**Background**

A consumer toy brand wants a palm-sized quadcopter for flying indoors, with lit guards round its four propellers. Its buyers are families and first-time pilots, who hit walls, drop the craft and fly it again. A contract maker that moulds plastics and assembles small electronics will build it. It sells at the cheap end, so every gram and every minute of labour has to earn its place.

**Goals**

- Seven minutes of hover on one battery, with the lights on.
- Altitude hold, flips and launching by a throw from the hand.
- Each guard glows in its own colour, so the pilot can read the heading; a white light shows the nose.
- The owner swaps batteries without tools, and releases one with less than 5 N of finger force. A battery put in upside down must not connect, and a knock must not throw it out.
- The owner can replace a propeller and see which one belongs where.

**Constraints**

- 200,000 a year.
- At most 112 mm square over the guards, to fit the brand's packaging, and 35 mm high.
- 48 g ready to fly.
- It must fly again after a fall of 0.8 m onto a hard floor.
- No propeller may touch a flat wall, whatever the heading.
- The motors stop when the signal is lost or a propeller is blocked.
- It works with the brand's 2.4 GHz handset and its charging lead for 3.7 V batteries, which has two 1 mm pins at 2.5 mm pitch.
- EN 71-1 and EN IEC 62115 apply. The owner never handles a bare cell.
- The maker cannot reliably fill broad walls thinner than 0.7 mm in soft plastics or 0.9 mm in stiff ones. Its final assembly line does no soldering.

The designer's answer:

Heights are from the floor, the nose points to −y, and sizes are in mm.

**What the brief asks of the structure**

1. **The fall sizes the arms.** In flight a rotor pulls at most 0.24 N. In a flat fall the motors, propellers and pods stop at once, and about 35 g of body rides on four arms: 0.035 × 9.81 × 0.8 = 0.27 J. At an estimated 5.6 N/mm an arm, that is about 28 N on each foot and 5.0 mm of bend. The belly's lowest edge is at 5.9, so the body should stop short of the floor.

**Four rotors and a body in 112 mm**

2. **Rings of 47.5 on a 64 square.** Together they measure 111.5 and leave 16.5 between neighbours for a cross-shaped body. A 64.5 square would fill the 112 exactly, with nothing left for moulding scatter. Rings of 56 would touch each other. Their 45 mm propellers would cut ideal hover power by about a fifth (36.4/45), but the blades would sweep to 5.5 from the centre line, over a battery case 22.9 wide. The propellers are therefore 36.4 across, and the battery lies low between them.

3. **The guard is a ring round the blade tips.** Its inner radius is 19.75 and the blades end at 18.2, which leaves 1.55. In plan nothing reaches beyond the rings, so they meet a wall first. They are open above and below: a full cage would protect fingers better, but would add mass and block air.

**Thrust from one small cell**

4. **Direct drive by 7 × 16 coreless motors.** An 8.5 × 20 motor is 4 longer and would lift the propeller out of its ring. Gearing would add a gear pair and a shaft to each rotor.
   - Hover at about 56 g needs 14 g a rotor, estimated at 30,800 rpm, 0.60 mN·m and 1.16 A. The battery puts the balance point an estimated 2.5 behind the middle, so each rear motor gives 0.60 × (1 + 2.5/32) = 0.65 mN·m. The motor is rated at 0.68 mN·m, only about 5% more, and wires and small parts are not yet in the 56 g. The rear motors' heat must therefore be measured in the timed hover; if they run too hot, the craft needs a motor with a higher rating.
   - The voltage needed is 30,800/17,000 + 1.16 × 0.65 = 2.6 V of the cell's 3.7 V.
   - With 3.7 V at its leads each rotor gives an estimated 24 g at 2 A, so 4 × 24/56 = 1.7 times the weight. Losses in cell and leads bring that to about 1.4 at mid-charge.
   - The motor's own bushes carry the propeller.

5. **A 500 mAh pouch cell.** Hover takes 4 × 1.16 × 2.6/3.7 = 3.3 A, and lights and losses bring it to 3.9 A. The peak is 8.5 A; the cell gives 25 × 0.5 = 12.5 A and the battery contacts take 9 A. A 400 mAh cell would draw 3.6 A in a lighter craft and last 0.4 Ah/3.6 A = 6.7 minutes to empty, about 6 with a tenth left. At the same section the larger one is 35 × 500/400 = 44 long, so the case is 9 longer at the tail. Cell and case weigh about 2.5 + 0.6 = 3 g more, but the craft is overweight with either.

**One frame that bends**

6. **A single PP moulding** carries the deck, four motor pods, the arms and the ring seats. Separate arms would put a joint where the fall bends most. PP takes large strains without cracking. Each arm is 2.9 wide and about 6 deep at the pod, and spreads to 5 wide under the deck. Two struts tie each pod to the far side of its ring.

7. **Motors go in from above.** Each stands on a shoulder at 2.5, directly over its foot, so the push that fits a new propeller goes straight to the table. If they went in from below, that push would load the cap's snaps. Crush ribs centre the can, and a snap-on PP cap shuts it in.

8. **Propellers of PA6, pressed on.** A blind 0.75 bore grips the 0.8 shaft over about 4.5. It ends on the shaft's tip and so keeps the hub 1.2 above the cap. Blades are at most 0.66 thick. One raised bar on the arm and one pip on each blade mark clockwise; two of each mark anticlockwise.

**Light all round the guard**

9. **A flexible strip in a frosted PP cover.** Ten lamps shine outward through a 0.7 wall. A single lamp under each motor would light the pod and leave the ring dark. The lamps span 9 × 34 = 306°, so the stretch beside the body is dimmer. A 3 mm white lamp sits in the belly's nose.

**A battery that goes in one way**

10. **A welded ABS case that slides in at the tail.** A loose pouch behind a hatch would put a bare cell in the owner's hand. Two spring arms hook about 0.7 behind lips in the belly, and a pinch of about 1.4 N frees them. The case runs on past their tips, which must move about 1.4 to free the hooks; the arms thin from 1.3 to 0.9 there and so have 1.8. A rib in the belly enters a groove in the case; an upturned case stops more than 1 short of the pins. Deck and belly hold the header, so the board takes little of the plugging force.

**Board, covers and wires**

11. **One FR4 board on posts above the battery.** It carries the radio, inertial sensor, barometer and motor drivers. Foam shields the barometer from light and gusts. The controller limits each motor to 2 A and drops all gates on a stall or a lost signal.

12. **An ABS canopy and a PP belly.** The canopy is stiff and glossy at the 0.9 limit. The belly, 0.8 thick, takes knocks.

13. **Nine plugs, no soldering on the line.** Motor leads rise in the pod's duct, run in a 1.35 channel under the arm and come up through the deck. Motors have two-pole plugs and lights three-pole ones, so a light cannot go into a motor's socket. Strip leads pass notches in cover and canopy.

**Making**

- At this volume all ten plastic designs are injection moulded. Most walls have 1° of draft, and the main tall shut-offs lean 3° so that the mould faces part without rubbing.
- Frame, belly, ring covers, pod caps: PP. Canopy, battery tray and lid, button: ABS. Propellers, in two hands: PA6.
- The belly needs one slide, for the lamp's seat.
- The foam is die cut; the board is etched, populated and soldered.
- Bought: motors, cell, strips, lamp, connectors, switch, barometer, 16 screws of 1.2 × 4 and 8 of 1.4 × 4.

**Assembly and service**

1. Push the motors into the pods, lay their leads and snap the caps on.
2. Put the strips in their covers; screw the covers on from below.
3. Press the lamp into the belly, thread its lead and screw the belly on.
4. Drop the button in, screw the board down and press the plugs in.
5. Test lights and motor directions.
6. Fit the canopy with its foam; drive three screws from below.
7. Press the propellers on with the feet supported.
8. Lay the wired cell and socket in the tray, weld the lid and slide the battery in.

For service, slide the battery out, which uncovers the rear screw; three screws free the canopy and expose every plug.

**Check against the brief**

The model below still lacks the reverse cut-off and stronger arm roots. These, the drop test, the finger test, the timed hover, the costing and the brand's answer on mass hold up its release.

- Size: met, 111.5 × 111.5 × 30.6, with 0.5 in plan for an estimated 0.4 of moulding scatter.
- Mass, 48 g: missed. Bought parts weigh 28.5 g; mouldings, board and screws add about 27.5 g, which makes about 56 g before the wires and the board's small parts. Canopy and ring covers are already at the thinnest walls the maker fills. Will the brand accept 56 g, plus wires and small parts?
- Seven minutes: narrowly missed. 0.5 Ah/3.9 A = 7.7 minutes to an empty cell, 6.9 with a tenth left. Wires and small parts shorten that, so the hover must be timed and the cell's final length worked out from it.
- Altitude hold, flips, throw launch: to be tested. The thrust figures are estimates, and at mid-charge they come to only 1.4 times the weight.
- Fall of 0.8 m: missed by the sums. Estimated local peaks of about 47 MPa at the arm roots exceed PP's 30 MPa yield, so a hard landing may leave a slight set. The arm roots need more section, worked out anew because stiffer arms raise the 28 N, and then a drop test. The hubs stand 2.8 above the rings, so in a tilted inverted landing a hub and its shaft can take the blow. The drop test must include that landing; if a shaft bends, the ring covers must rise past the hubs.
- Propellers clear of a flat wall: 1.55 inside the ring at rest; how far the ring gives in a hard hit is to be tested.
- Coloured guards and nose light: met, with the dim stretch beside the body.
- Battery: pinch met at about 1.4 N; the pull that parts the contacts to be tested; upside-down insertion met; hold in a knock to be tested.
- Propeller marking: met. The force to pull a propeller off and press a new one on: to be tested.
- Stop on lost signal or stall: to be tested.
- Handset: to be tested. Charging pins: size and pitch met, 1 mm at 2.5; nothing in the socket itself stops a lead from going in reversed, so safe charging is missed. A reversed lead drains the cell just as the motors do, so the cell's protection board must let current out only while the battery sits in the craft. How it senses that has to be worked out, and charging then tested.
- No bare cell: met. EN 71-1 and EN IEC 62115: to be tested, above all finger access to the open rings. Small toy quadcopters are commonly sold with such rings; if a blade can injure a child's finger here, bars must close them above and below, and mass, thrust and flying time be worked out again.
- Wall limits: met in the shells and covers; the blades, at most 0.66, are thinner, so their filling is to be tested. If the maker cannot fill them, a moulder who can must supply them.
- No soldering on the final line: met, as long as motors, strips, lamp and cell arrive with their leads and connectors fitted.
- Low cost: not costed; bought parts, moulds and assembly minutes have to be added up before release.

design.py (build123d, millimetres) builds the pieces and their assembly, and ends with product, the parts list, where each made piece names the folder of its shop programs. Its other words: bodies: what moves as one, the first standing still; joins: how the copies of a body hold; joints: a tree, each at 0 in the pose drawn; after: joints that move first; holds_by: the pair that keeps a setting, or hand, or load; stops: copies that meet at the end of a range; followers: pushed along until they touch; cables: drawn only; order: each copy with the way it comes from, and how far; show: about six seconds of the product at work; comes_out: pulls right out; limbs: a latch, tab or flap that bends as part of its piece; yearly: how many are made in a year; spec: the ratings, loads, sizes and flows of such a product; drives: what moves each axis; balances: it walks, flies, swims or balances. Part 1 of 2:

FILE: design.py
"""Palm-sized toy quadcopter with four lit guard rings. The nose points to -y."""

import copy
import functools
import math

from build123d import *


# Layout. A rotor station has its origin on the floor under the shaft, and its x toward the middle of the body.
SPAN = 111.5  # leaves 0.5 of the packaging's 112 for moulding scatter
RING_OUT, RING_IN = 23.75, 19.75
ROTOR = SPAN / 2 - RING_OUT
CORNERS = {"front right": (-1, -1), "rear right": (-1, 1), "rear left": (1, 1), "front left": (1, -1)}
DRAFT = 1  # degrees, on most moulded walls
SLOPE = math.tan(math.radians(DRAFT))
SHUT_OFF = 3  # degrees, on edges along which the halves of a mould shut on each other
SHUT_SLOPE = math.tan(math.radians(SHUT_OFF))
PLAY = 0.1

# Tapping screws for plastics: diameter, pilot, clearance hole, boss
SCREW_LENGTH = 4
SHELL_SCREW, SHELL_PILOT, SHELL_CLEAR, SHELL_BOSS = 1.4, 1.1, 1.6, 3
RING_SCREW, RING_PILOT, RING_CLEAR, RING_BOSS = 1.2, 0.95, 1.35, 2.55

# Frame: deck and ring seats. Wall thicknesses, here and in all other mouldings
DECK_Z, DECK = 20, 0.8
DECK_TOP = DECK_Z + DECK
SEAT_TOP = DECK_TOP + PLAY  # the seam between ring seat and cover
DECK_REACH = 33.2  # the deck runs between the rings this far; beyond it the canopy's skirt hides its edge
BAND_R, BAND_Z, BAND_ANGLE = 20.2, 19, 39  # stiffening band under each ring, beside the arm
PAD_Z, PAD_EDGE, PAD_REACH, PAD_ANGLE = 19.2, 7.4, 32, 50  # the deck is twice as thick at each ring's root, up to this far from the body's axes and from the shaft
RING_SCREW_R, RING_SCREW_Z = 22.4, 19.7
RING_SCREW_ANGLES, SHROUD_D, SHROUD_Z = (45, 120, -120, -45), 3.8, 18.3  # under the side lobes a shroud stands round the head
LEAD_HOLE, LEAD_HOLE_R = (2.1, 3.4), 26  # passes a two-pole plug
RAIL_X, RAIL_Y, RAIL_LENGTH, RAIL_PLAY = 8, 5, 36, 0.2  # battery guides under the deck
GUIDE_Y, GUIDE_LUG = 21, (1, 3, 2.6)  # a lug on each side guides the module's lid at the tail
DECK_WINDOW_Y, DECK_WINDOW = -6.5, (10, 11)  # above the battery
HEAD_RECESS, HEAD_WALL = 0.6, 0.7  # the canopy's screws are sunk clear of the module
RIM_BORE, RIM_START, RIM_ARC = 5.6, -165, 260  # a rim as high as the power button keeps a holding finger off it

# Frame: motor pod. The motor goes in from above and stands on the shoulder over the foot.
FOOT_R, FOOT_HEIGHT, FOOT_WALL = 2.85, 1.7, 0.8
POD_R_LOW, POD_R, POD_WAIST, POD_TOP = 4.55, 4.85, 13, 19.2
SLOT_ANGLES, SLOT_WIDTH, SLOT_TOP = (69, 180, -69), 1.4, 10.5
SLOT_BEVEL = ((2.95, 1.15), (3.8, 1.15), (4.35, 0.6))  # radius and half width at the foot of a slot, whose inner edges lean more than its outer ones
DUCT_END, DUCT_WIDTH, DUCT_TOP = 6.2, 2.9, 11.5
DUCT_BORE = (1.3, 1.7)  # at its floor and its mouth; the motor's leads slide down it and clock the motor
CLIP_ANGLES, RIB_ROOT, BARB_Z = (60, 180, 300), 3.9, 12.2
BARB_ROWS = ((BARB_Z, 5.7, 1.05), (POD_WAIST, 5.7, 1.05), (16, 5.3, 0.95), (17.8, 4.85, 0.5))  # z, outer radius, width

# Pod cap: three loops, each of two legs and a bar, snap 0.5 under the pod's barbs
CAP_R, CAP_TOP, CAP_MOUTH = 4.8, 20.4, 2.8
CLIP_Z, CLIP_R, LEG_SPREAD = 11, 5.9, 16.5  # the loops flare toward their feet
CLIP_BORE, CLIP_ROOM = 4.82, 0.25  # the loops' inner radius under the plate, and the room between bar and barb, which outlasts the scatter of both mouldings
LEG_ROWS = ((CLIP_Z, CLIP_R, 1.6), (19.4, 5.68, 1.42), (20, 5.5, 1.38), (CAP_TOP, 5.1, 1.25))  # z, outer radius, width

# Frame: arms and struts. Rows are radius, underside, widest line, top, width.
SPOKE_END = 20.3
ARM_ROWS = ((4.2, 12.2, 13, 18.4, 2.9), (11, 14.9, 16.1, 20.35, 2.9), (15, 16.1, 18.3, 21.25, 2.9), (SPOKE_END, 17.3, 20.3, 22.25, 2.9))
STRUT_ROWS = ((4.2, 11.2, 13, 16, 1.7), (7.5, 12.9, 13.7, 17.6, 1.7), (11, 15.5, 16.1, 19.1, 1.7), (15, 17.7, 18.3, 20.5, 1.8), (SPOKE_END, 19.1, 20.3, 22.25, 2))
GUSSET_ROWS = ((15.5, 18.5, 1.2), (SPOKE_END + 0.2, 20.3, 3.9))  # radius, height, width
STRUT_ANGLES = (120, -120)
ARM_END, ARM_ROOF = 24.9, 0.95  # the arm's end under the deck, and its wall over the leads
HAUNCH_ROWS = ((17, 16.7, 19.1, 2.6), (SPOKE_END, 17.2, 20.4, 3.8), (22.5, 17.5, 20.1, 4.6), (ARM_END, 18.5, 20.1, 5))  # radius, underside, top, width: the arm spreads into the deck under the ring
KEEL_R, KEEL_ROWS = 21.7, ((46, 19.25, 3.2), (56, 19.3, 3.2), (70, 19.6, 3), (85, 19.95, 2.6))  # angle, underside, width: the seat thickens toward the deck
CHANNEL = 1.35  # takes two motor leads side by side
PINCH_RADII, PINCH_GAP, PINCH_D = (10, 16), 1.05, 1  # nibs in the channel grip the leads
WINDOW_END, WINDOW_Z = 6.6, 16  # window in the arm's back, beside the pod: its end at that height
MARKS, MARK_R, MARK_PITCH, MARK, MARK_HEIGHT = {"CW": 1, "CCW": 2}, 12, 1.6, (1, 1.8), 0.25

# Ring cover and light strip
RING_TOP, COVER_WALL, COVER_ROUND = 25, 0.7, 1.1
STRIP_Z, STRIP_WIDTH, STRIP_THICK, STRIP_GAP = 21, 3, 0.2, 9  # the gap is half the angle between its ends
STRIP_R, STRIP_RIBS, STRIP_RIB = RING_SCREW_R - RING_BOSS / 2, (78, 146, -146, -78), 0.7  # the strip springs out against the bosses and these ribs
LAMP_COUNT, LAMP_PITCH, LAMP_SIDE, LAMP_HEIGHT = 10, 34, 1.5, 0.65  # LED package 1515
STRIP_LEAD_ANGLE, STRIP_NOTCH = 15, (3.6, 1.5)

# Motor: coreless 7 x 16 with a shaft of 0.8 x 8
MOTOR_Z, MOTOR_D, MOTOR_LENGTH, MOTOR_CAP = 2.5, 7, 16, 1.1
SHAFT_D, SHAFT_LENGTH = 0.8, 8
MOTOR_SEAT, MOTOR_ENTRY = 7.04, 7.4  # seat for the 7 mm can, at its shoulder and its mouth; the cap leaves room for a can of 16.5
CRUSH_ANGLES, CRUSH_BORE, CRUSH_R = (35, 125, -125, -35), 6.9, 0.45  # ribs on the shoulder and over the slots centre the can and grip it
CRUSH_LAND, CRUSH_LEAD = 2.8, 4

# Propeller. Blade rows are radius, chord, angle: a pitch of about 28 mm, and less toward the root, which would stall in a hover.
HUB_Z, HUB_R, HUB_SHOULDER, HUB_HEIGHT, HUB_WALL = 21.6, 3.65, 3.9, 6.2, 0.8
HUB_BORE, HUB_CORE_DEPTH = 0.75, 4.3  # the stock bore for a 0.8 mm shaft, 0.05 tight
HUB_SEAT = MOTOR_Z + MOTOR_LENGTH + SHAFT_LENGTH - HUB_Z  # the bore ends on the shaft's tip, which keeps the hub off the pod cap
HUB_DIMPLE = HUB_HEIGHT - HUB_SEAT - HUB_WALL  # the hole in the dome's tip is blind
BLADES, BLADE_Z, BLADE_THICK, BLADE_EDGE, CAMBER = 3, 2.3, 0.66, 0.2, 0.04
BLADE_SECTION = ((0, BLADE_EDGE), (0.2, 0.58), (0.5, BLADE_THICK), (0.8, 0.64), (0.94, 0.48), (1, BLADE_EDGE))  # share of the chord and thickness, from the tapered trailing edge to the round nose
BLADE_ROWS = ((2.6, 3.4, 30), (5, 4.8, 28), (8, 6.3, 25), (11, 6.9, 22), (14, 6.5, 18), (16.2, 5.4, 15), (17.5, 3.8, 14), (18.2, 1.6, 14))
PIP_D = 0.9  # each blade bears as many pips as its arm has marks

# Canopy
CANOPY_WALL, CANOPY_TIP, CANOPY_GAP, RIM_ROUND = 0.9, 37.1, 0.1, 0.7
CANOPY_FILLET = CANOPY_WALL / 2  # inside, where skirt and posts meet the roof
GATE_RELIEF = (3, 1.2)  # width and height of a notch in the skirt, behind each ring cover's gate stub
CREST, CROWN_R, CREASE_FALL, SIDE_FALL = 30.6, 117, 0.095, 0.002  # arched fore and aft; it falls from the middle crease, and more steeply toward the sides
CROSS, CROSS_CORNER = 8, 13.7  # half width of the top face's arms; its inner corners along the diagonal
FACET_FALL, CORNER_FALL = 0.38, 0.31  # slopes of the shallow facets between the lobes
KNEE_Z, STEEP_Z = 24.7, 28.5  # the steep facet rises from the ring; its lean is given at this second height, above its top edge
STEEP_ANGLE, STEEP_LEAN = 9.8, (2.5, 1.8, 1.3)  # its creases, and how far it leans back at the crease, midway and at the lobe
CANOPY_SCREWS, CANOPY_PEG, CANOPY_PEG_D = ((29, 0), (-29, 0), (0, 30)), (0, -30), 1.4
BACKER_D, BACKER_GAP, FOAM_SEAT_D, POST_WALL = 2.6, 0.2, 3.8, 0.65  # a post backs the board behind the power switch, and another carries the foam

# Belly. Wedge rows are y, half width at the floor, half width at the rim.
BELLY_Z, BELLY_WALL = 6.7, 0.8
BAY_END, BELLY_TAIL, RIM_STEP = 8, 24, 24
STEP_Y = 7  # the foot of the step from the bay's high walls down to the pocket; it leans forward, and the tail's face backward
POCKET_WIDTH, POCKET_TOP, POCKET_ROUND = 32.3, 15.4, 2.5  # behind the bay's high walls, a low, wide pocket takes the module's latches
LIP_X, LIP = 14.35, 1.2  # the latches catch behind these lips at its mouth
WEDGE = ((-14.3, 12.35, 12.6), (-19.8, 7.9, 10.6), (-26, 4.8, 8.5), (-34, 3.2, 5.7))
RAMP_Y, BLOCK_Z = -18, 9.8
CHIN_Y, CHIN_Z, CHIN_WIDTH, CHIN_LENGTH, CHIN_ROUND = -35.9, 15, 13.4, 9, 2
NOSE_LAMP_Z, NOSE_LAMP_Y, NOSE_LAMP_D, NOSE_MOUTH = 12.2, -28.5, 3, 3.6  # seat for a T-1 lamp, whose tip stays behind the face
NOSE_LEAD_Y, NOSE_LEAD_HOLE, LAMP_KEEPER = -26, (4.6, 2.1), (3, 1.1)  # the hole in the deck passes a three-pole plug
NOSE_SCREW, BELLY_SCREWS, BELLY_EAR = (0, -34.1), ((14.8, 4), (-14.8, 4)), (4.4, 5, 1.1)
SILL_LENGTH, SILL, SILL_TAPER, SILL_LEAD = 6, 0.8, 15, (1.8, 0.9)  # the floor is this much thicker at its open end, and has a lead-in there
STOP_Y, STOP_TOP, STOP_WALL, GUSSET_X, GUSSET_END = -18.4, 12.8, 1, 2.55, -25.2  # a cross wall with two gussets stops the module and holds the header's foot both ways
KEY_WIDTH, KEY_TOP, KEY_END, KEY_PLAY = 1.2, 10.6, -13.9, 0.35  # a square-ended rib enters a groove in the module's nose, and stops an upturned module short of the pins

# Battery module. Its room, 20.8 x 9.1, takes a cell 0.5 over width and 0.3 over thickness, its tape, and 0.7 of swelling.
PACK_Z, PACK_HEIGHT, PACK_WIDTH, PACK_WALL = BELLY_Z + BELLY_WALL + PLAY, 11.2, 22.9, 1.05
PACK_FRONT, PACK_SHOULDER, PACK_REAR, PACK_NOSE, PACK_CHAMFER = -18.5, -13, 34.6, 13, 0.7
PACK_SPLIT, PACK_DRAFT, DOWEL_D, DOWEL_LENGTH = 15.2, 0.6, 1.2, 1.8
TONGUE_X, TONGUE = 7, (1, 1.1)  # two tongues at the tray's rear; with its own dowels they locate the lid for welding
DIRECTOR, WELD = (0.6, 0.05, 0.3), (1, 1, 0.1)  # base, tip and height of the ridge on the tray's rim, and of the layer that it melts down to
TRAY_RIM = PACK_SPLIT - WELD[2]
LATCH_ROOT, LATCH_TIP, LATCH_Z, LATCH_THICK, LATCH_GAP = 8.4, 28.5, 9.2, 1.3, 1.4  # a spring arm on each side of the tray
LATCH_END = 0.9  # the arm thins to this at its tip, which gives it room to move beside the case
HOOK, HOOK_LAND, HOOK_RAMP, HOOK_Y = 1, 0.5, 20, BELLY_TAIL - LIP - 2 * PLAY  # a shallow ramp going in, and a square face against coming out
LATCH_X = PACK_WIDTH / 2 + LATCH_GAP
GRIP_D, GRIP_PITCH, GRIPS = 1.2, 1.7, 2
CELL, CELL_Y = (20, 44, 8), 9.9  # pouch cell 802044
POLE_PITCH, POLE_D, POLE_FUNNEL = 2.5, 1, 0.5
PACK_SOCKET, SOCKET_FLANGE = (5.6, 5, 2.8), 0.6
HEADER_Y, HEADER, HEADER_Z, HEADER_PLAY = -21.2, (6.4, 3.4), 11, 0.05

# Flight board
BOARD_Z, BOARD_THICK, BOARD_REACH, BOARD_NOSE, BOARD_TAIL, BOARD_CLEAR = 23.4, 0.8, 21.5, -23.6, 27, 27.3
BOARD_TOP = BOARD_Z + BOARD_THICK
BOARD_SCREWS, BOARD_PEG, BOARD_PEG_D = ((11.3, 0), (-11.3, 0)), (-7.4, -1.8), 2.5
BOARD_PROPS, PROP_D = ((4, -14), (-4, -14), (4, 18), (-4, 18)), 1.5  # they bear the board while its plugs are pressed in
SOCKET_R, NOSE_SOCKET_Y, PLUG_PITCH = 31, -15.5, 1.2  # Molex Pico-EZmate
SOCKET_FRONT, SOCKET_BACK, SOCKET_HEIGHT, PLUG_GRIP = -2.5, 2, 1.4, 0.04  # the plug is this much wider than its pocket
BUTTON, BUTTON_D, BUTTON_Z, BUTTON_PLAY = (18.6, 0), 3.4, 18.8, 0.4  # its free travel outlasts the tolerances of post, button and switch
SWITCH, SWITCH_HEIGHT, SWITCH_TRAVEL, PLUNGER_D = (3, 2.5, 1.2), 1.6, 0.15, 1.5  # Omron B3U
BUTTON_TRAVEL = BUTTON_PLAY + SWITCH_TRAVEL
BAROMETER, BAROMETER_CASE, FOAM, FOAM_ROUND = (0, -8.5), (2.5, 2, 0.95), (4, 4, 3), 0.5
FOAM_SQUEEZE = 0.28
FOAM_Z = BOARD_TOP + BAROMETER_CASE[2] - FOAM_SQUEEZE * FOAM[2]  # open-cell foam, stuck in the canopy so that no glue lies on the sensor's port
WIRE = 0.55  # over the insulation


def polar(r, angle):
    return r * math.cos(math.radians(angle)), r * math.sin(math.radians(angle))


UP = (Align.CENTER, Align.CENTER, Align.MIN)
STATIONS = {name: Location((x * ROTOR, y * ROTOR, 0), (0, 0, math.degrees(math.atan2(-y, -x)))) for name, (x, y) in CORNERS.items()}
CW, CCW = ("front right", "rear left"), ("rear right", "front left")
SIDEWAYS = {name: x * y for name, (x, y) in CORNERS.items()}  # the way from each arm to the side lobe; the other way leads to the nose or tail
STRIP_EXITS, STRIP_LEADS = ({name: place * Rot(0, 0, way * SIDEWAYS[name] * STRIP_LEAD_ANGLE) for name, place in STATIONS.items()} for way in (-1, 1))
RING_SCREWS = [place * Pos(*polar(RING_SCREW_R, angle), DECK_Z if angle == -SIDEWAYS[name] * RING_SCREW_ANGLES[0] else RING_SCREW_Z) for name, place in STATIONS.items() for angle in RING_SCREW_ANGLES]
SOCKET_PLACE = Location((SOCKET_R, 0, BOARD_TOP), (0, 0, -90))
MOTOR_SOCKETS = [place * SOCKET_PLACE for place in STATIONS.values()]
STRIP_SOCKETS = [place * SOCKET_PLACE for place in STRIP_LEADS.values()]
NOSE_SOCKET = Location((0, NOSE_SOCKET_Y, BOARD_TOP))


def turned(*profile):
    """A solid of revolution about z from (radius, z) corners; a third number rounds that corner."""
    with BuildPart() as part:
        with BuildSketch(Plane.XZ) as section:
            Polygon(*[p[:2] for p in profile], align=None)
            for r, z, radius in (p for p in profile if len(p) == 3):
                fillet(section.vertices().sort_by_distance((r, z, 0))[0], radius)
        revolve(axis=Axis.Z)
    return part.part


def boss(d, z0, z1):
    """A round post that is d across at z0 and narrows toward z1."""
    return turned((0, z0), (d / 2, z0), (d / 2 - SLOPE * abs(z1 - z0), z1), (0, z1))


def pilot(d, z0, z1):
    """A hole for a tapping screw, with a lead-in at its mouth z0."""
    return turned((0, z0), (d / 2 + 0.15, z0), (d / 2, z0 + math.copysign(0.25, z1 - z0)), (d / 2, z1), (0, z1))


def tapered(length, width, z0, z1, radius=0):
    """A block of that plan at z0, drafted toward z1."""
    with BuildPart() as part:
        with BuildSketch(Plane((0, 0, z0), x_dir=(1, 0, 0), z_dir=(0, 0, z1 - z0))):
            RectangleRounded(length, width, radius) if radius else Rectangle(length, width)
        extrude(amount=abs(z1 - z0), taper=DRAFT)
    return part.part


# ---------------------------------------------------------------- frame


def spoke(rows):
    """An arm or strut along x: round on top, and drafted both ways from its widest line."""
    with BuildPart() as part:
        for r, low, mid, top, width in rows:
            half, crown = width / 2, width / 2 - 0.1
            with BuildSketch(Plane.YZ.offset(r)):
                with BuildLine():
                    Polyline((-crown, top - 0.85 * crown), (-half, mid), (-half + 0.06, low), (half - 0.06, low), (half, mid), (crown, top - 0.85 * crown))
                    ThreePointArc((crown, top - 0.85 * crown), (0, top), (-crown, top - 0.85 * crown))
                make_face()
        loft()
    return part.part


def pod_rib(rows):
    """An upright rib along x, with rounded edges."""
    with BuildPart() as part:
        for z, r, width in rows:
            with BuildSketch(Plane.XY.offset(z)):
                with Locations(((r + RIB_ROOT) / 2, 0)):
                    RectangleRounded(r - RIB_ROOT, width, width / 4)
        loft(ruled=True)
    return part.part


@functools.cache
def pod_slots():
    with BuildPart() as slots:
        with Locations([Rot(0, 0, angle) * Pos(MOTOR_SEAT / 2 + 0.85, 0, 0) for angle in SLOT_ANGLES]):
            add(tapered(2, SLOT_WIDTH + 0.2, FOOT_HEIGHT - 0.1, SLOT_TOP))
        for angle in SLOT_ANGLES:
            with BuildSketch(Plane.XY.offset(FOOT_HEIGHT - 0.1)):
                Polygon(*[(r, -half) for r, half in SLOT_BEVEL], *SLOT_BEVEL[::-1], align=None, rotation=angle)
            extrude(amount=SLOT_TOP - FOOT_HEIGHT + 0.1, taper=SHUT_OFF)
    return slots.part


def window_edge(z):
    """(radius, z) on the leaning end of the window at the arm's root, where the wire channel begins."""
    return WINDOW_END + SHUT_SLOPE * (z - WINDOW_Z), z


@functools.cache
def pod_room():
    """The hollow foot, the motor's seat with its ribs, and the wire duct, which opens into the window at the arm's root."""
    wall, entry = DUCT_END - FOOT_WALL, MOTOR_ENTRY / 2
    with BuildPart() as room:
        with BuildSketch(Plane.XZ):
            Polygon((0, MOTOR_Z), (wall - 0.2, MOTOR_Z), (wall, DUCT_TOP), window_edge(DUCT_TOP), window_edge(CAP_TOP), (0, CAP_TOP), align=None)
        extrude(amount=DUCT_WIDTH, both=True)
        with BuildSketch(Plane.YZ):
            low, high = (width / 2 for width in DUCT_BORE)
            Polygon((-low, MOTOR_Z), (low, MOTOR_Z), (high, CAP_TOP), (-high, CAP_TOP), align=None)
        extrude(amount=WINDOW_END + 1, mode=Mode.INTERSECT)
        add(turned((0, FOOT_WALL), (FOOT_R - FOOT_WALL, FOOT_WALL), (FOOT_R - FOOT_WALL + 0.05, MOTOR_Z), (MOTOR_SEAT / 2, MOTOR_Z), (entry, POD_TOP - 0.4), (entry + 0.3, POD_TOP), (0, POD_TOP)))
        with Locations([(*polar(CRUSH_BORE / 2 + CRUSH_R, angle), z) for angles, z in ((CRUSH_ANGLES, MOTOR_Z), (SLOT_ANGLES, SLOT_TOP)) for angle in angles]):
            add(turned((0, 0), (CRUSH_R, 0), (CRUSH_R, CRUSH_LAND), (CRUSH_R / 3, CRUSH_LAND + CRUSH_LEAD), (0, CRUSH_LAND + CRUSH_LEAD)), mode=Mode.SUBTRACT)
    return room.part


@functools.cache
def wire_channel():
    """The groove under an arm, from the window at its root to the deck."""
    roof = [(r, top - ARM_ROOF) for r, _, _, top, _ in ARM_ROWS[:-1]] + [(RING_IN - 1, DECK_TOP), (RING_IN, DECK_Z), (ARM_END + 0.1, DECK_Z)]
    with BuildPart() as part:
        with BuildSketch(Plane.XZ):
            Polygon(window_edge(DUCT_TOP), (ARM_END + 0.1, DUCT_TOP), *roof[:0:-1], window_edge(roof[0][1] + 0.7), align=None)
        extrude(amount=CHANNEL, both=True)
        with BuildSketch(Plane.YZ):
            Polygon((-CHANNEL / 2 - 0.1, DUCT_TOP), (CHANNEL / 2 + 0.1, DUCT_TOP), (CHANNEL / 2 - 0.03, DECK_TOP + 1), (-CHANNEL / 2 + 0.03, DECK_TOP + 1), align=None)
        extrude(amount=ARM_END + 1, mode=Mode.INTERSECT)
        with Locations([(r, side * (PINCH_GAP + PINCH_D) / 2) for r in PINCH_RADII for side in (-1, 1)]):
            add(boss(PINCH_D + 0.1, DECK_TOP + 1, DUCT_TOP), mode=Mode.SUBTRACT)
    return part.part


def mark_radii(hand):
    return [MARK_R + MARK_PITCH * (k - (MARKS[hand] - 1) / 2) for k in range(MARKS[hand])]


def arm_mark(r):
    """A bar across the arm's back."""
    (r0, _, _, top0, _), (r1, _, _, top1, _) = ARM_ROWS[1:3]
    top = top0 + (top1 - top0) * (r - r0) / (r1 - r0)
    return Pos(r, 0) * tapered(*MARK, top - ARM_ROOF / 1.5, top + MARK_HEIGHT, MARK[0] / 4)


def root_pad():
    """The thick part of the deck behind the band, which takes a knock on the ring."""
    side = ROTOR - PAD_EDGE
    with BuildPart() as pad:
        with BuildSketch(Plane.XY.offset(PAD_Z)):
            edge = side / math.cos(math.radians(PAD_ANGLE - 45))
            Polygon((0, 0), polar(edge, -PAD_ANGLE), (side * math.sqrt(2), 0), polar(edge, PAD_ANGLE), align=None)
            Circle(PAD_REACH, mode=Mode.INTERSECT)
            Circle(BAND_R + DECK / 2, mode=Mode.SUBTRACT)
            with Locations((LEAD_HOLE_R, 0)):
                RectangleRounded(LEAD_HOLE[0] + PLAY, LEAD_HOLE[1] + PLAY, 0.6, mode=Mode.SUBTRACT)
        extrude(amount=DECK_Z - PAD_Z)
    return pad.part


@functools.cache
def guard():
    """One station of the frame: motor pod, arm, two struts and the ring seat."""
    with BuildPart() as part:
        add(turned((0, 0), (FOOT_R, 0, 0.4), (FOOT_R + 0.05, FOOT_HEIGHT), (POD_R_LOW, FOOT_HEIGHT, 0.25), (POD_R, POD_WAIST), (POD_R - 0.08, POD_TOP), (0, POD_TOP)))
        with BuildSketch(Plane((DUCT_END - 1.5, 0, POD_WAIST + 0.6), x_dir=(1, 0, 0), z_dir=(0, 0, -1))):
            RectangleRounded(3.2, DUCT_WIDTH + PLAY, 0.6)
        extrude(amount=POD_WAIST + 0.6 - FOOT_HEIGHT, taper=0.6)
        with Locations([Rot(0, 0, angle) for angle in CLIP_ANGLES]):
            add(pod_rib(BARB_ROWS))
        add(turned((RING_IN, DECK_Z), (RING_OUT - 0.25, DECK_Z), (RING_OUT, DECK_Z + 0.25), (RING_OUT, SEAT_TOP), (RING_IN, SEAT_TOP)))
        with BuildSketch(Plane.XZ.rotated((0, 0, -BAND_ANGLE))):
            Polygon((BAND_R, BAND_Z), (BAND_R + DECK, BAND_Z), (BAND_R + DECK, DECK_Z), (BAND_R, DECK_Z), align=None)
        revolve(axis=Axis.Z, revolution_arc=2 * BAND_ANGLE)
        add(root_pad())
        add(spoke(ARM_ROWS))
        for r, low, top, width in HAUNCH_ROWS:
            with BuildSketch(Plane.YZ.offset(r)):
                Polygon((PLAY - width / 2, low), (width / 2 - PLAY, low), (width / 2, top), (-width / 2, top), align=None)
        loft(ruled=True)
        for side in (-1, 1):
            for angle, low, width in KEEL_ROWS:
                with BuildSketch(Plane.XZ.rotated((0, 0, side * angle))):
                    Polygon((KEEL_R - width / 4, low), (KEEL_R + width / 4, low), (KEEL_R + width / 2, DECK_Z + PLAY), (KEEL_R - width / 2, DECK_Z + PLAY), align=None)
            loft()
        for angle in STRUT_ANGLES:
            add(spoke(STRUT_ROWS), rotation=(0, 0, angle))
            for r, z, width in GUSSET_ROWS:
                with BuildSketch(Plane.YZ.rotated((0, 0, angle)).offset(r)):
                    with Locations((0, z)):
                        RectangleRounded(width, DECK, 0.3)
            loft()
        add(pod_room(), mode=Mode.SUBTRACT)
        add(pod_slots(), mode=Mode.SUBTRACT)
        add(wire_channel(), mode=Mode.SUBTRACT)
    return part.part


def lobe_tip(half, tip):
    """Control points of a lobe's rounded end, on the +y lobe."""
    reach = ROTOR + (tip - ROTOR) * 4 / 3
    return [(half, ROTOR), (half, reach), (-half, reach), (-half, ROTOR)]


@functools.cache
def make_frame():
    inset = CANOPY_GAP + CANOPY_WALL + 0.2
    with BuildPart() as frame:
        with BuildSketch(Plane.XY.offset(DECK_Z)):
            Rectangle(2 * DECK_REACH, 2 * DECK_REACH)
            with BuildSketch(mode=Mode.PRIVATE) as tip:
                with BuildLine():
                    end = Bezier(*lobe_tip(ROTOR - RING_OUT - inset, CANOPY_TIP - inset + CANOPY_GAP))
                    Line(end @ 1, end @ 0)
                make_face()
            with PolarLocations(0, 4):
                add(tip.sketch)
            with GridLocations(2 * ROTOR, 2 * ROTOR, 2, 2):
                Circle(RING_OUT - 0.4, mode=Mode.SUBTRACT)
        extrude(amount=DECK)
        with Locations(list(STATIONS.values())):
            with Locations((LEAD_HOLE_R, 0, 0)):
                add(tapered(*LEAD_HOLE, DECK_TOP, DECK_Z, 0.6), mode=Mode.SUBTRACT)
        with Locations((RAIL_X, RAIL_Y), (-RAIL_X, RAIL_Y)):
            add(tapered(DECK, RAIL_LENGTH, DECK_Z, PACK_Z + PACK_HEIGHT + RAIL_PLAY))
        with Locations([(side * ((PACK_WIDTH + GUIDE_LUG[0]) / 2 + RAIL_PLAY), GUIDE_Y) for side in (-1, 1)]):
            add(tapered(*GUIDE_LUG[:2], DECK_Z, DECK_Z - GUIDE_LUG[2], 0.4))
        with BuildSketch(Plane((*BUTTON, 0), x_dir=(*polar(1, RIM_START), 0), z_dir=(*polar(1, RIM_START - 90), 0))):
            Polygon((RIM_BORE / 2, DECK_Z), (RIM_BORE / 2 + 0.1, BUTTON_Z), (RIM_BORE / 2 + DECK - 0.1, BUTTON_Z), (RIM_BORE / 2 + DECK, DECK_Z), align=None)
        revolve(axis=Axis((*BUTTON, 0), (0, 0, 1)), revolution_arc=RIM_ARC)
        with Locations(*BOARD_PROPS):
            add(boss(PROP_D, DECK_TOP, BOARD_Z))
        with Locations(*CANOPY_SCREWS):
            add(boss(SHELL_BOSS + 2 * HEAD_WALL, DECK_TOP, DECK_TOP + HEAD_RECESS))
            add(boss(SHELL_BOSS, DECK_Z, DECK_Z + HEAD_RECESS), mode=Mode.SUBTRACT)
            add(boss(SHELL_CLEAR, DECK_Z, DECK_TOP + HEAD_RECESS), mode=Mode.SUBTRACT)
        with Locations(BOARD_PEG):
            add(boss(BOARD_PEG_D + PLAY, DECK_TOP, BOARD_TOP))
        with Locations(CANOPY_PEG):
            add(boss(CANOPY_PEG_D, DECK_TOP, BOARD_Z))
        with Locations((0, NOSE_LAMP_Y + PLAY + LAMP_KEEPER[1] / 2)):
            add(tapered(*LAMP_KEEPER, DECK_Z, NOSE_LAMP_Z + 0.7))
        with Locations(*BOARD_SCREWS, *BELLY_SCREWS):
            add(boss(SHELL_BOSS, DECK_TOP, BOARD_Z))
        with Locations(*BOARD_SCREWS):
            add(pilot(SHELL_PILOT, BOARD_Z, DECK_Z), mode=Mode.SUBTRACT)
        with Locations(*BELLY_SCREWS):
            add(pilot(SHELL_PILOT, DECK_Z, BOARD_Z), mode=Mode.SUBTRACT)
        with BuildSketch(Plane.XY.offset(DECK_Z)):
            with Locations(NOSE_SCREW):
                Circle(SHELL_CLEAR / 2)
            with Locations(BUTTON):
                Circle(BUTTON_D / 2 + PLAY)
            with Locations((0, DECK_WINDOW_Y)):
                RectangleRounded(*DECK_WINDOW, 2)
            with Locations((0, NOSE_LEAD_Y)):
                RectangleRounded(*NOSE_LEAD_HOLE, 0.6)
            with Locations((0, HEADER_Y)):
                Rectangle(HEADER[0] + 2 * PLAY, HEADER[1] + 2 * HEADER_PLAY)
                Rectangle(POLE_PITCH + POLE_D + 4 * PLAY, HEADER[1] / 2 + PACK_SOCKET[1] - 0.7, align=(Align.CENTER, Align.MIN))
        extrude(amount=DECK, mode=Mode.SUBTRACT)
        with Locations((0, HEADER_Y, DECK_TOP - 0.3)):
            Wedge(HEADER[0] + 2 * PLAY, 0.3, HEADER[1] + 2 * HEADER_PLAY, -0.3, -0.3, HEADER[0] + 2 * PLAY + 0.3, HEADER[1] + 2 * HEADER_PLAY + 0.3,
                  rotation=(90, 0, 0), align=(Align.CENTER, Align.MIN, Align.CENTER), mode=Mode.SUBTRACT)
        for place in STATIONS.values():
            add(place * copy.deepcopy(guard()))
        add([place * arm_mark(r) for name, place in STATIONS.items() for r in mark_radii("CW" if name in CW else "CCW")])
        seats = [screw.position for screw in RING_SCREWS]
        shrouded = [(x, y) for x, y, _ in seats if abs(y) < ROTOR / 2]
        add([Pos(x, y) * (boss(SHROUD_D, DECK_Z + 0.4, SHROUD_Z) if (x, y) in shrouded else boss(RING_BOSS, DECK_Z + 0.4, z)) for x, y, z in seats if z < DECK_Z])
        add([Pos(x, y) * boss(RING_BOSS, SHROUD_Z, z) for x, y, z in seats if min(abs(x), abs(y)) < ROTOR / 2], mode=Mode.SUBTRACT)
        add([Pos(x, y) * boss(RING_CLEAR, z, SEAT_TOP) for x, y, z in seats], mode=Mode.SUBTRACT)
    return frame.part


# ---------------------------------------------------------------- rings, pods and rotors


def ring_section(inset):
    """The cover's outside, or with an inset the groove within it."""
    lean, top, radius = SLOPE * (RING_TOP - inset - SEAT_TOP), RING_TOP - inset, max(COVER_ROUND - inset, 0.3)
    return turned((RING_IN + inset, SEAT_TOP), (RING_OUT - inset, SEAT_TOP), (RING_OUT - inset - lean, top, radius), (RING_IN + inset + lean, top, radius))


def cover_notches():
    """Where the inner wall sits over the arm and the struts, and where the strip's leads pass the outer wall."""
    with BuildPart() as notches:
        for angle, rows in ((0, ARM_ROWS), *((angle, STRUT_ROWS) for angle in STRUT_ANGLES)):
            top, width = rows[-1][3] + PLAY, rows[-1][4] + 2 * PLAY
            with BuildSketch(Plane.YZ.rotated((0, 0, angle)).offset(RING_IN - 0.5)):
                with Locations((0, top - 2.5)):
                    RectangleRounded(width, 5, 0.4 * width)
            extrude(amount=COVER_WALL + 0.7)
        with Locations([Rot(0, 0, side * STRIP_LEAD_ANGLE) * Pos(RING_OUT, 0, SEAT_TOP) for side in (-1, 1)]):
            Box(3, *STRIP_NOTCH, align=UP)
    return notches.part


@functools.cache
def make_ring_cover():
    bosses = [polar(RING_SCREW_R, angle) for angle in RING_SCREW_ANGLES]
    with BuildPart() as groove:
        add(ring_section(COVER_WALL))
        with Locations(bosses):
            add(boss(RING_BOSS, RING_TOP, SEAT_TOP), mode=Mode.SUBTRACT)
        with Locations([Rot(0, 0, angle) * Pos(STRIP_R + 1.5, 0) for angle in STRIP_RIBS]):
            add(tapered(3, STRIP_RIB + 0.1, RING_TOP, SEAT_TOP), mode=Mode.SUBTRACT)
        with Locations([Rot(0, 0, side * STRIP_GAP) * Pos(STRIP_R, -side * (STRIP_RIB / 2 + PLAY)) for side in (-1, 1)]):
            add(tapered(5, STRIP_RIB + 0.1, RING_TOP, SEAT_TOP), mode=Mode.SUBTRACT)
    with BuildPart() as cover:
        add(ring_section(0))
        add(groove.part, mode=Mode.SUBTRACT)
        with Locations(bosses):
            add(pilot(RING_PILOT, SEAT_TOP, DECK_Z + SCREW_LENGTH + 0.5), mode=Mode.SUBTRACT)
        add(cover_notches(), mode=Mode.SUBTRACT)
    return cover.part


@functools.cache
def make_light_strip():
    """A flexible strip as it lies in the cover between two end stops, its lamps facing outward."""
    with BuildPart() as strip:
        with BuildSketch(Plane.XZ.rotated((0, 0, STRIP_GAP))):
            with Locations((STRIP_R, STRIP_Z)):
                Rectangle(STRIP_THICK, STRIP_WIDTH, align=(Align.MAX, Align.MIN))
        revolve(axis=Axis.Z, revolution_arc=360 - 2 * STRIP_GAP)
        with Locations([Rot(0, 0, 180 + LAMP_PITCH * (k - (LAMP_COUNT - 1) / 2)) * Pos(STRIP_R - STRIP_THICK / 2, 0, STRIP_Z + STRIP_WIDTH / 2) for k in range(LAMP_COUNT)]):
            Box(LAMP_HEIGHT + STRIP_THICK / 2, LAMP_SIDE, LAMP_SIDE, align=(Align.MIN, Align.CENTER, Align.CENTER))
    return strip.part


def cap_room():
    """The room for the pod between the cap's loops, which flares into a lead-in, and the mouth above it."""
    return turned((0, CLIP_Z), (CLIP_BORE + SHUT_SLOPE * (POD_TOP - CLIP_Z), CLIP_Z), (CLIP_BORE, POD_TOP), (CAP_MOUTH + 0.05, POD_TOP), (CAP_MOUTH, CAP_TOP), (0, CAP_TOP))


@functools.cache
def make_pod_cap():
    with BuildPart() as cap:
        add(turned((0, POD_TOP), (CAP_R, POD_TOP), (CAP_R - 0.02, CAP_TOP, 0.3), (0, CAP_TOP)))
        for angle in CLIP_ANGLES:
            with Locations([Rot(0, 0, angle + side * LEG_SPREAD) for side in (-1, 1)]):
                add(pod_rib(LEG_ROWS))
            with BuildSketch(Plane.XZ.rotated((0, 0, angle - LEG_SPREAD))):
                Polygon((POD_R, CLIP_Z), (CLIP_R - 0.02, CLIP_Z), (CLIP_R - 0.04, BARB_Z - CLIP_ROOM), (POD_R, BARB_Z - CLIP_ROOM), align=None)
            revolve(axis=Axis.Z, revolution_arc=2 * LEG_SPREAD)
        add(cap_room(), mode=Mode.SUBTRACT)
    return cap.part


def make_motor_can():
    """The steel can with its front bush, and the magnet on the tube that holds both bushes."""
    r, top, bore = MOTOR_D / 2, MOTOR_LENGTH, SHAFT_D / 2 + 0.02
    return turned((r - 0.3, MOTOR_CAP), (r, MOTOR_CAP), (r, top, 0.25), (1.1, top), (1.1, top + 0.6), (bore, top + 0.6), (bore, top - 1.5), (0.6, top - 1.5), (0.6, 5.5), (bore, 5.5), (bore, 3.8),
                  (0.9, 3.8), (0.9, 4.5), (2.3, 4.5), (2.3, top - 1.5), (0.9, top - 1.5), (0.9, top - 0.5), (r - 0.3, top - 0.5))


def make_motor_cap():
    """The brush cap, with the notch through which the leads leave."""
    r = MOTOR_D / 2
    with BuildPart() as cap:
        add(turned((0, 0), (r, 0), (r, MOTOR_CAP), (r - 0.3, MOTOR_CAP), (r - 0.3, 2.6), (2.2, 2.6), (2.2, 1.4), (0, 1.4)))
        with Locations((r - 0.5, 0, 0)):
            Box(2, CHANNEL, MOTOR_CAP, align=UP, mode=Mode.SUBTRACT)
    return cap.part


def make_motor_rotor():
    """Shaft, commutator and the self-supporting copper cup."""
    r, tip = SHAFT_D / 2, MOTOR_LENGTH + SHAFT_LENGTH
    return turned((0, 1.5), (0.75, 1.5), (0.75, 3), (3, 3), (3, MOTOR_LENGTH - 1.5), (2.5, MOTOR_LENGTH - 1.5), (2.5, 3.7), (r, 3.7), (r, tip - 0.15), (r - 0.15, tip), (0, tip))


def blade_line(chord, angle, shares=(0, 0.5, 1)):
    """Points (y, z) on a blade's camber line, turning anticlockwise, at shares of the chord from the trailing edge."""
    y, rise = polar(chord, angle)
    return [(y * (share - 0.5), BLADE_Z + rise * (share - 0.5) + 4 * CAMBER * chord * share * (1 - share)) for share in shares]


@functools.cache
def plain_propeller():
    shares, thicknesses = zip(*BLADE_SECTION)
    with BuildPart() as blade:
        for r, chord, angle in BLADE_ROWS:
            halves = [t / 2 / math.cos(math.radians(angle)) for t in thicknesses]
            back, face = ([(y, z + side * half) for (y, z), half in zip(blade_line(chord, angle, shares), halves)] for side in (1, -1))
            with BuildSketch(Plane.YZ.offset(r)):
                with BuildLine():
                    Spline(*back)
                    Line(back[-1], face[-1])
                    Spline(*face[::-1])
                    Line(face[0], back[0])
                make_face()
        loft()
    with BuildPart() as propeller:
        with BuildSketch(Plane.XZ):
            with BuildLine():
                Polyline((HUB_BORE / 2, HUB_HEIGHT), (HUB_BORE / 2, HUB_HEIGHT - HUB_DIMPLE), (0, HUB_HEIGHT - HUB_DIMPLE), (0, HUB_SEAT), (HUB_BORE / 2, HUB_SEAT),
                         (HUB_BORE / 2, 0.3), (HUB_BORE / 2 + 0.2, 0), (HUB_R, 0), (HUB_R, HUB_SHOULDER))
                Bezier((HUB_R, HUB_SHOULDER), (HUB_R, HUB_SHOULDER + 1), (HUB_R / 2, HUB_HEIGHT - 0.3), (HUB_BORE / 2, HUB_HEIGHT))
            make_face()
        revolve(axis=Axis.Z)
        with PolarLocations(0, BLADES):
            add(blade.part)
        inner, outer = HUB_BORE / 2 + HUB_WALL, HUB_R - HUB_WALL
        add(turned((inner, 0), (outer, 0), (outer - 0.08, HUB_CORE_DEPTH - 0.2, 0.3), (inner + 0.08, HUB_CORE_DEPTH + 0.6, 0.3)), mode=Mode.SUBTRACT)
    return propeller.part


def blade_pips(hand):
    middle = blade_line(*BLADE_ROWS[3][1:])[1][1]
    with BuildPart() as pips:
        with Locations([polar(r, 360 * k / BLADES) for r in mark_radii(hand) for k in range(BLADES)]):
            add(boss(PIP_D, middle, middle + BLADE_THICK / 2 + MARK_HEIGHT + PLAY))
    return pips.part


@functools.cache
def make_propeller_ccw():
    with BuildPart() as propeller:
        add(plain_propeller())
        add(blade_pips("CCW"))
    return propeller.part


@functools.cache
def make_propeller_cw():
    with BuildPart() as propeller:
        add(plain_propeller())
        mirror(about=Plane.XZ, mode=Mode.REPLACE)
        add(blade_pips("CW"))
    return propeller.part


# ---------------------------------------------------------------- canopy


def crown(x, y):
    """Height of the canopy's top face."""
    return CREST - CROWN_R + math.sqrt((CROWN_R - CREASE_FALL * abs(x) - SIDE_FALL * x * x) ** 2 - y * y)


def canopy_plan(z, clear, tip, lean=(0, 0, 0)):
    """The four-lobed outline at height z, standing 'clear' from each shaft."""
    def rim(r, angle):
        return Vector(ROTOR, ROTOR) + Vector(polar(r, 225 + angle))

    with BuildSketch(Plane.XY.offset(z)) as plan:
        with BuildLine():
            for turn in (0, 90, 180, 270):
                crease, between, lobe = ([rim(clear + back, side * angle).rotate(Axis.Z, turn) for side in (1, -1)] for back, angle in zip(lean, (STEEP_ANGLE, 27, 45)))
                ThreePointArc(lobe[0], between[0], crease[0])
                Line(*crease) if lean[0] else ThreePointArc(crease[0], rim(clear, 0).rotate(Axis.Z, turn), crease[1])
                ThreePointArc(crease[1], between[1], lobe[1])
                Bezier(*[Vector(p).rotate(Axis.Z, turn) for p in lobe_tip(ROTOR - clear - lean[2], tip - lean[2])])
        make_face()
    return plan.sketch


def scoop(inset):
    """What the three shallow facets take off the corner between two lobes."""
    lead, far, high = 4, CANOPY_TIP + 3, CREST + 12
    with BuildPart() as part:
        for plane, way, mode in ((Plane.YZ.offset(CROSS - lead), (1, 0, -FACET_FALL), Mode.ADD), (Plane.XZ.offset(lead - CROSS), (0, 1, -FACET_FALL), Mode.INTERSECT)):
            edge = [(s, (crown(CROSS, s) if way[0] else crown(s, CROSS)) + FACET_FALL * lead - 1.1 * inset) for s in (1, far / 2, far)]
            with BuildSketch(plane):
                with BuildLine():
                    ThreePointArc(*edge)
                    Polyline(edge[2], (far, high + 10), (1, high + 10), edge[0])
                make_face()
            extrude(amount=far, dir=way, mode=mode)
        x, y = polar(CROSS_CORNER, 45)
        split(bisect_by=Plane((x, y, crown(x, y) - 1.05 * inset), z_dir=(*polar(CORNER_FALL, 45), 1)), keep=Keep.TOP)
    return part.part


@functools.cache
def canopy_form(inset):
    """The canopy as a solid, or with an inset the room inside it."""
    clear, tip, far = RING_OUT + CANOPY_GAP + inset, CANOPY_TIP - inset, CANOPY_TIP + 2
    low, high, knee = DECK_Z - inset, CREST + 1, KNEE_Z - 0.28 * inset
    with BuildPart() as form:
        loft([canopy_plan(z, clear + SLOPE * (z - DECK_Z), tip - SLOPE * (z - DECK_Z)) for z in (low, high)], ruled=True)
        with BuildSketch(Plane.XY.offset(CREST - CROWN_R)):
            radii = [(x, crown(x, 0) - CREST + CROWN_R - 1.02 * inset) for x in (0, far / 2, far)]
            with BuildLine():
                ThreePointArc(*radii)
                ThreePointArc(*[(-x, r) for x, r in radii])
                Polyline(radii[2], (far, CROWN_R / 2), (-far, CROWN_R / 2), (-far, radii[2][1]))
            make_face()
        revolve(axis=Axis((0, 0, CREST - CROWN_R), (1, 0, 0)), revolution_arc=180, mode=Mode.INTERSECT)
        fillet([edge for edge in form.faces().filter_by(lambda face: face.normal_at().Z > 0.9).edges() if abs(edge.center().X) > 1], CANOPY_FILLET if inset else RIM_ROUND)
        loft([canopy_plan(z, clear + SLOPE * (knee - DECK_Z), far + 2, [back * (z - knee) / (STEEP_Z - KNEE_Z) for back in STEEP_LEAN]) for z in (low - 1, high)], ruled=True, mode=Mode.INTERSECT)
        corner = scoop(inset)
        for quarter in (corner, corner.mirror(Plane.YZ), corner.mirror(Plane.XZ), corner.rotate(Axis.Z, 180)):
            add(quarter, mode=Mode.SUBTRACT)
    return form.part


def skirt_notch(width, height):
    """A notch along x that is so wide at that height over the deck, with round corners and leaning sides."""
    with BuildPart() as notch:
        with BuildSketch(Plane.YZ.offset(RING_OUT - 0.5)) as section:
            foot = width / 2 + SHUT_SLOPE * (DECK + height)
            Polygon((-foot, DECK_Z), (foot, DECK_Z), (width / 2, DECK_TOP + height), (-width / 2, DECK_TOP + height), align=None)
            fillet(section.vertices().group_by(Axis.Y)[-1], CANOPY_FILLET)
        extrude(amount=2)
    return notch.part


@functools.cache
def canopy_notches():
    """Ways for the light strips' leads through the skirt, and room for the ring covers' gate stubs."""
    with BuildPart() as notches:
        for places, size in ((STRIP_EXITS, STRIP_NOTCH), (STATIONS, GATE_RELIEF)):
            with Locations(list(places.values())):
                add(skirt_notch(*size))
    return notches.part


@functools.cache
def make_canopy():
    with BuildPart() as posts:
        for place, outside, bore, end in (*((place, SHELL_BOSS, SHELL_PILOT + 0.06, DECK_TOP + HEAD_RECESS) for place in CANOPY_SCREWS), (CANOPY_PEG, SHELL_BOSS, CANOPY_PEG_D + 3 * PLAY, DECK_TOP),
                                          (BUTTON, BACKER_D, BACKER_D - 2 * POST_WALL, BOARD_TOP + BACKER_GAP), (BAROMETER, FOAM_SEAT_D, FOAM_SEAT_D - 2 * POST_WALL, FOAM_Z + FOAM[2])):
            floor = crown(*place) - CANOPY_WALL - bore / 10
            with Locations(place):
                add(boss(outside + 2 * SLOPE * (CREST - end), CREST, end))
                add(turned((0, end), (bore / 2, end), (bore / 2 - SLOPE * (floor - end), floor, CANOPY_FILLET), (0, floor)), mode=Mode.SUBTRACT)
        add(canopy_form(CANOPY_WALL / 2), mode=Mode.INTERSECT)
    with BuildPart() as canopy:
        add(canopy_form(0))
        add(canopy_form(CANOPY_WALL), mode=Mode.SUBTRACT)
        Box(2 * (DECK_REACH + PLAY), 2 * (DECK_REACH + PLAY), DECK_TOP, align=UP, mode=Mode.SUBTRACT)
        add(canopy_notches(), mode=Mode.SUBTRACT)
        add(posts.part)
        fillet(canopy.edges(Select.NEW), CANOPY_FILLET)
    return canopy.part


# ---------------------------------------------------------------- belly


TAIL_FACE = Plane((0, BELLY_TAIL, BELLY_Z), z_dir=(0, -1, SHUT_SLOPE))


def latch_pocket(inset):
    """The low, wide end of the belly, or with an inset the room between its walls and lips. Both run past the tail's face."""
    front, half, lip = BAY_END - BELLY_WALL + inset, POCKET_WIDTH / 2 - inset, (LIP_X + BELLY_WALL - inset, BELLY_TAIL - LIP * inset / BELLY_WALL)
    side = [(half, front), (half, lip[1]), lip, (lip[0], BELLY_TAIL + 2 * inset)] if inset else [(half, front), (half, BELLY_TAIL + BELLY_WALL)]
    with BuildPart() as pocket:
        with BuildSketch(Plane.XY.offset(BELLY_Z + inset)) as plan:
            Polygon(*side, *[(-x, y) for x, y in side[::-1]], align=None)
            fillet(plan.vertices().group_by(Axis.Y)[0], POCKET_ROUND - inset)
        extrude(amount=POCKET_TOP - BELLY_Z, taper=-PACK_DRAFT)
    return pocket.part

@functools.cache
def belly_form(inset):
    """The belly as a solid, or with an inset the room inside it, which is open above and at the tail."""
    tail, top = BAY_END + inset, DECK_Z + inset
    with BuildPart() as form:
        for z in (BELLY_Z + inset, top):
            share = (z - BELLY_Z) / (DECK_Z - BELLY_Z)
            side = [(low + (high - low) * share - inset * across, y + inset * along) for (y, low, high), across, along in zip(WEDGE, (1, 1.2, 1.1, 1), (0.3, 0, 0, 1))]
            side[-1] = (side[-1][0], side[-1][1] + 0.3 * (0.5 - share))
            other = [(-x, y) for x, y in side]
            with BuildSketch(Plane.XY.offset(z)):
                with BuildLine():
                    Polyline(other[0], (other[0][0], tail), (side[0][0], tail), side[0])
                    Spline(*side)
                    Line(side[-1], other[-1])
                    Spline(*other[::-1])
                make_face()
        loft(ruled=True)
        split(bisect_by=Plane((0, RAMP_Y, BELLY_Z + inset), z_dir=(0, BLOCK_Z - BELLY_Z, RAMP_Y - WEDGE[-1][0])), keep=Keep.TOP)
        underside = form.faces().filter_by(lambda face: face.normal_at().Z < -0.9)
        fillet([edge for edge in underside.edges() if abs(edge.center().X) > 1], 0.6 - inset / 3)
        with Locations((0, CHIN_Y + CHIN_LENGTH / 2)):
            add(tapered(CHIN_WIDTH - 2 * inset, CHIN_LENGTH - 2 * inset, top, CHIN_Z + inset, CHIN_ROUND - inset))
        add(latch_pocket(inset))
    return form.part


@functools.cache
def lamp_bore():
    """The nose lamp's seat and its flared mouth."""
    front, seat = WEDGE[-1][0], NOSE_LAMP_D / 2 - 0.02
    with BuildPart() as bore:
        add(turned((0, 0.6), (seat, 0.6), (seat, NOSE_LAMP_Y - front - 0.8), (NOSE_MOUTH / 2, NOSE_LAMP_Y - front), (NOSE_MOUTH / 2, NOSE_LAMP_Y - front + 1), (0, NOSE_LAMP_Y - front + 1))
            .moved(Location((0, NOSE_LAMP_Y, NOSE_LAMP_Z), (90, 0, 0))))
    return bore.part


def rim_steps():
    """What is taken off the belly's rim, with leaning ends: where it bears on the frame's pads at the front, and all above the latch pocket."""
    high, pad = DECK_Z + DECK, 2 * PLAY - PAD_EDGE
    lean, drop = SHUT_SLOPE * (high - PAD_Z), SHUT_SLOPE * (high - POCKET_TOP)
    with BuildPart() as steps:
        with BuildSketch(Plane.YZ):
            Polygon((pad - RIM_STEP, PAD_Z), (pad, PAD_Z), (pad + lean, high), (pad - RIM_STEP - lean, high), align=None)
            Polygon((STEP_Y, POCKET_TOP), (SPAN, POCKET_TOP), (SPAN, high), (STEP_Y - drop, high), align=None)
        extrude(amount=SPAN, both=True)
    return steps.part


@functools.cache
def make_belly():
    with BuildPart() as fittings:
        with Locations(NOSE_SCREW):
            add(boss(SHELL_BOSS + 0.2, NOSE_LAMP_Z + 1, DECK_Z))
        with Locations((0, NOSE_LAMP_Y - 1 - 2.5)):
            add(tapered(NOSE_LAMP_D + 2 * BELLY_WALL + 0.2, 5.1, BELLY_Z, CHIN_Z - 0.5))
        with Locations((0, STOP_Y - (STOP_WALL + 2 * PLAY) / 2)):
            add(tapered(PACK_WIDTH, STOP_WALL + 2 * PLAY, BELLY_Z, STOP_TOP))
        with Locations([(side * GUSSET_X, (STOP_Y - STOP_WALL / 2 + GUSSET_END) / 2) for side in (-1, 1)]):
            add(tapered(STOP_WALL, STOP_Y - STOP_WALL / 2 - GUSSET_END, BELLY_Z, STOP_TOP))
        with Locations((0, (STOP_Y - STOP_WALL / 2 + KEY_END) / 2)):
            add(tapered(KEY_WIDTH, KEY_END - STOP_Y + STOP_WALL / 2, BELLY_Z, KEY_TOP))
        with BuildSketch(Plane.YZ):
            half = HEADER[1] / 2 + HEADER_PLAY
            side = [(half, HEADER_Z - 3 * PLAY), (half, STOP_TOP - 0.5), (half + 0.3, STOP_TOP)]
            Polygon(*[(HEADER_Y + y, z) for y, z in side], *[(HEADER_Y - y, z) for y, z in side[::-1]], align=None)
        extrude(amount=HEADER[0] / 2 + 3 * PLAY, both=True, mode=Mode.SUBTRACT)
        add(belly_form(BELLY_WALL / 2), mode=Mode.INTERSECT)
    with BuildPart() as belly:
        add(belly_form(0))
        add(belly_form(BELLY_WALL), mode=Mode.SUBTRACT)
        add(fittings.part)
        add(lamp_bore(), mode=Mode.SUBTRACT)
        add(rim_steps(), mode=Mode.SUBTRACT)
        split(bisect_by=TAIL_FACE, keep=Keep.TOP)
        with Locations(NOSE_SCREW):
            add(pilot(SHELL_PILOT, DECK_Z, DECK_TOP - SCREW_LENGTH - 0.7), mode=Mode.SUBTRACT)
        with BuildSketch(Plane.XY.offset(DECK_Z - BELLY_EAR[2])):
            for x, y in BELLY_SCREWS:
                with Locations((x - math.copysign(0.5, x), y)):
                    RectangleRounded(*BELLY_EAR[:2], 0.6)
                with Locations((x, y)):
                    Circle(SHELL_CLEAR / 2, mode=Mode.SUBTRACT)
        extrude(amount=BELLY_EAR[2])
        with BuildSketch(Plane.XY.offset(BELLY_Z)):
            with Locations((0, BELLY_TAIL - SILL_LENGTH / 2)):
                Rectangle(POCKET_WIDTH, SILL_LENGTH)
        extrude(amount=-SILL, taper=SILL_TAPER)
        with BuildSketch(Plane.YZ):
            with Locations((BELLY_TAIL, BELLY_Z + BELLY_WALL)):
                Polygon((-SILL_LEAD[0], 0), (SILL_LEAD[0] / 9, -SILL_LEAD[1] * 10 / 9), (SILL_LEAD[0] / 9, 0), align=None)
        extrude(amount=PACK_WIDTH / 2 + 1, both=True, mode=Mode.SUBTRACT)
    return belly.part


# ---------------------------------------------------------------- battery module


def pack_plan(inset):
    with BuildSketch() as plan:
        side = [(PACK_NOSE / 2, PACK_FRONT), (PACK_WIDTH / 2, PACK_SHOULDER), (PACK_WIDTH / 2, PACK_REAR)]
        Polygon(*side, *[(-x, y) for x, y in side[::-1]], align=None)
        fillet(plan.vertices(), PACK_WALL + 0.4)
        if inset:
            offset(amount=-inset)
    return plan.sketch


def pack_form(inset, z0, z1):
    """The module's outline less an inset, drafted from z0 toward z1."""
    with BuildPart() as form:
        with BuildSketch(Plane((0, 0, z0), x_dir=(z1 - z0, 0, 0), z_dir=(0, 0, z1 - z0))):
            add(pack_plan(inset))
        extrude(amount=abs(z1 - z0), taper=PACK_DRAFT)
        end = form.faces().sort_by(Axis.Z)[-1 if z1 > z0 else 0].edges()
        fillet(end, 0.25) if inset else chamfer(end, PACK_CHAMFER)
    return form.part


def socket_window():
    with BuildPart() as window:
        with Locations((0, PACK_FRONT, PACK_SPLIT)):
            Box(PACK_SOCKET[0] + PLAY, 2 * PACK_WALL + 0.2, PACK_SOCKET[2] + PLAY)
    return window.part


def pack_half(outside):
    """A shell from the split line to the module's underside or top, with its half of the socket's window."""
    with BuildPart() as half:
        add(pack_form(0, PACK_SPLIT, outside))
        add(pack_form(PACK_WALL, PACK_SPLIT, outside - math.copysign(PACK_WALL, outside - PACK_SPLIT)), mode=Mode.SUBTRACT)
        add(socket_window(), mode=Mode.SUBTRACT)
    return half.part


def latch():
    """The spring arm on the +x side of the tray, with its hook and the ribs that the fingers pinch."""
    wall, out = (PACK_WIDTH - PACK_WALL) / 2, LATCH_X + LATCH_THICK
    ramp = HOOK_Y - HOOK_LAND - HOOK / math.tan(math.radians(HOOK_RAMP))
    with BuildPart() as arm:
        with BuildSketch(Plane.XY.offset(PACK_SPLIT)) as plan:
            Polygon((wall, LATCH_ROOT), (out, LATCH_ROOT), (out, ramp), (out + HOOK, HOOK_Y - HOOK_LAND), (out + HOOK, HOOK_Y), (out, HOOK_Y), (out, LATCH_TIP), (out - LATCH_END, LATCH_TIP),
                    (LATCH_X, LATCH_ROOT + LATCH_THICK), (wall, LATCH_ROOT + LATCH_THICK), align=None)
            fillet(plan.vertices().sort_by_distance((LATCH_X, LATCH_ROOT + LATCH_THICK, 0))[0], LATCH_GAP / 2)
            fillet(plan.vertices().sort_by_distance((out, LATCH_ROOT, 0))[0], LATCH_GAP / 2 + LATCH_THICK)
        extrude(amount=LATCH_Z - PACK_SPLIT, taper=PACK_DRAFT)
        with Locations([(out - PLAY, LATCH_TIP - GRIP_D / 2 - 2 * PLAY - k * GRIP_PITCH) for k in range(GRIPS)]):
            add(boss(GRIP_D, PACK_SPLIT, LATCH_Z))
    return arm.part


def key_groove(wall):
    """The groove under the module's nose, or with a wall the hump over it."""
    end = KEY_END + KEY_PLAY + wall
    with BuildPart() as groove:
        with Locations((0, (PACK_FRONT - 1 + end) / 2)):
            add(tapered(KEY_WIDTH + 2 * (KEY_PLAY + wall), end - PACK_FRONT + 1, PACK_Z, KEY_TOP + KEY_PLAY + wall))
    return groove.part


def pack_pegs(grow, z0, z1):
    """Two dowels in the module's nose, which locate the lid for welding."""
    with BuildPart() as pegs:
        with Locations([(side * (PACK_NOSE / 2 - 0.3), PACK_SHOULDER - 2.3) for side in (-1, 1)]):
            add(boss(DOWEL_D + grow, z0, z1))
    return pegs.part


def rim_ridge(base, tip, height):
    """A ridge along the middle of the case's rim, from one side of the socket's window round to the other."""
    with BuildPart() as ridge:
        for z, width in ((TRAY_RIM, base), (TRAY_RIM + height, tip)):
            with BuildSketch(Plane.XY.offset(z)):
                add(pack_plan((PACK_WALL - width) / 2))
                add(pack_plan((PACK_WALL + width) / 2), mode=Mode.SUBTRACT)
                with Locations((0, PACK_FRONT)):
                    Rectangle(PACK_SOCKET[0] + 1, 4 * PACK_WALL, mode=Mode.SUBTRACT)
        loft(ruled=True)
    return ridge.part
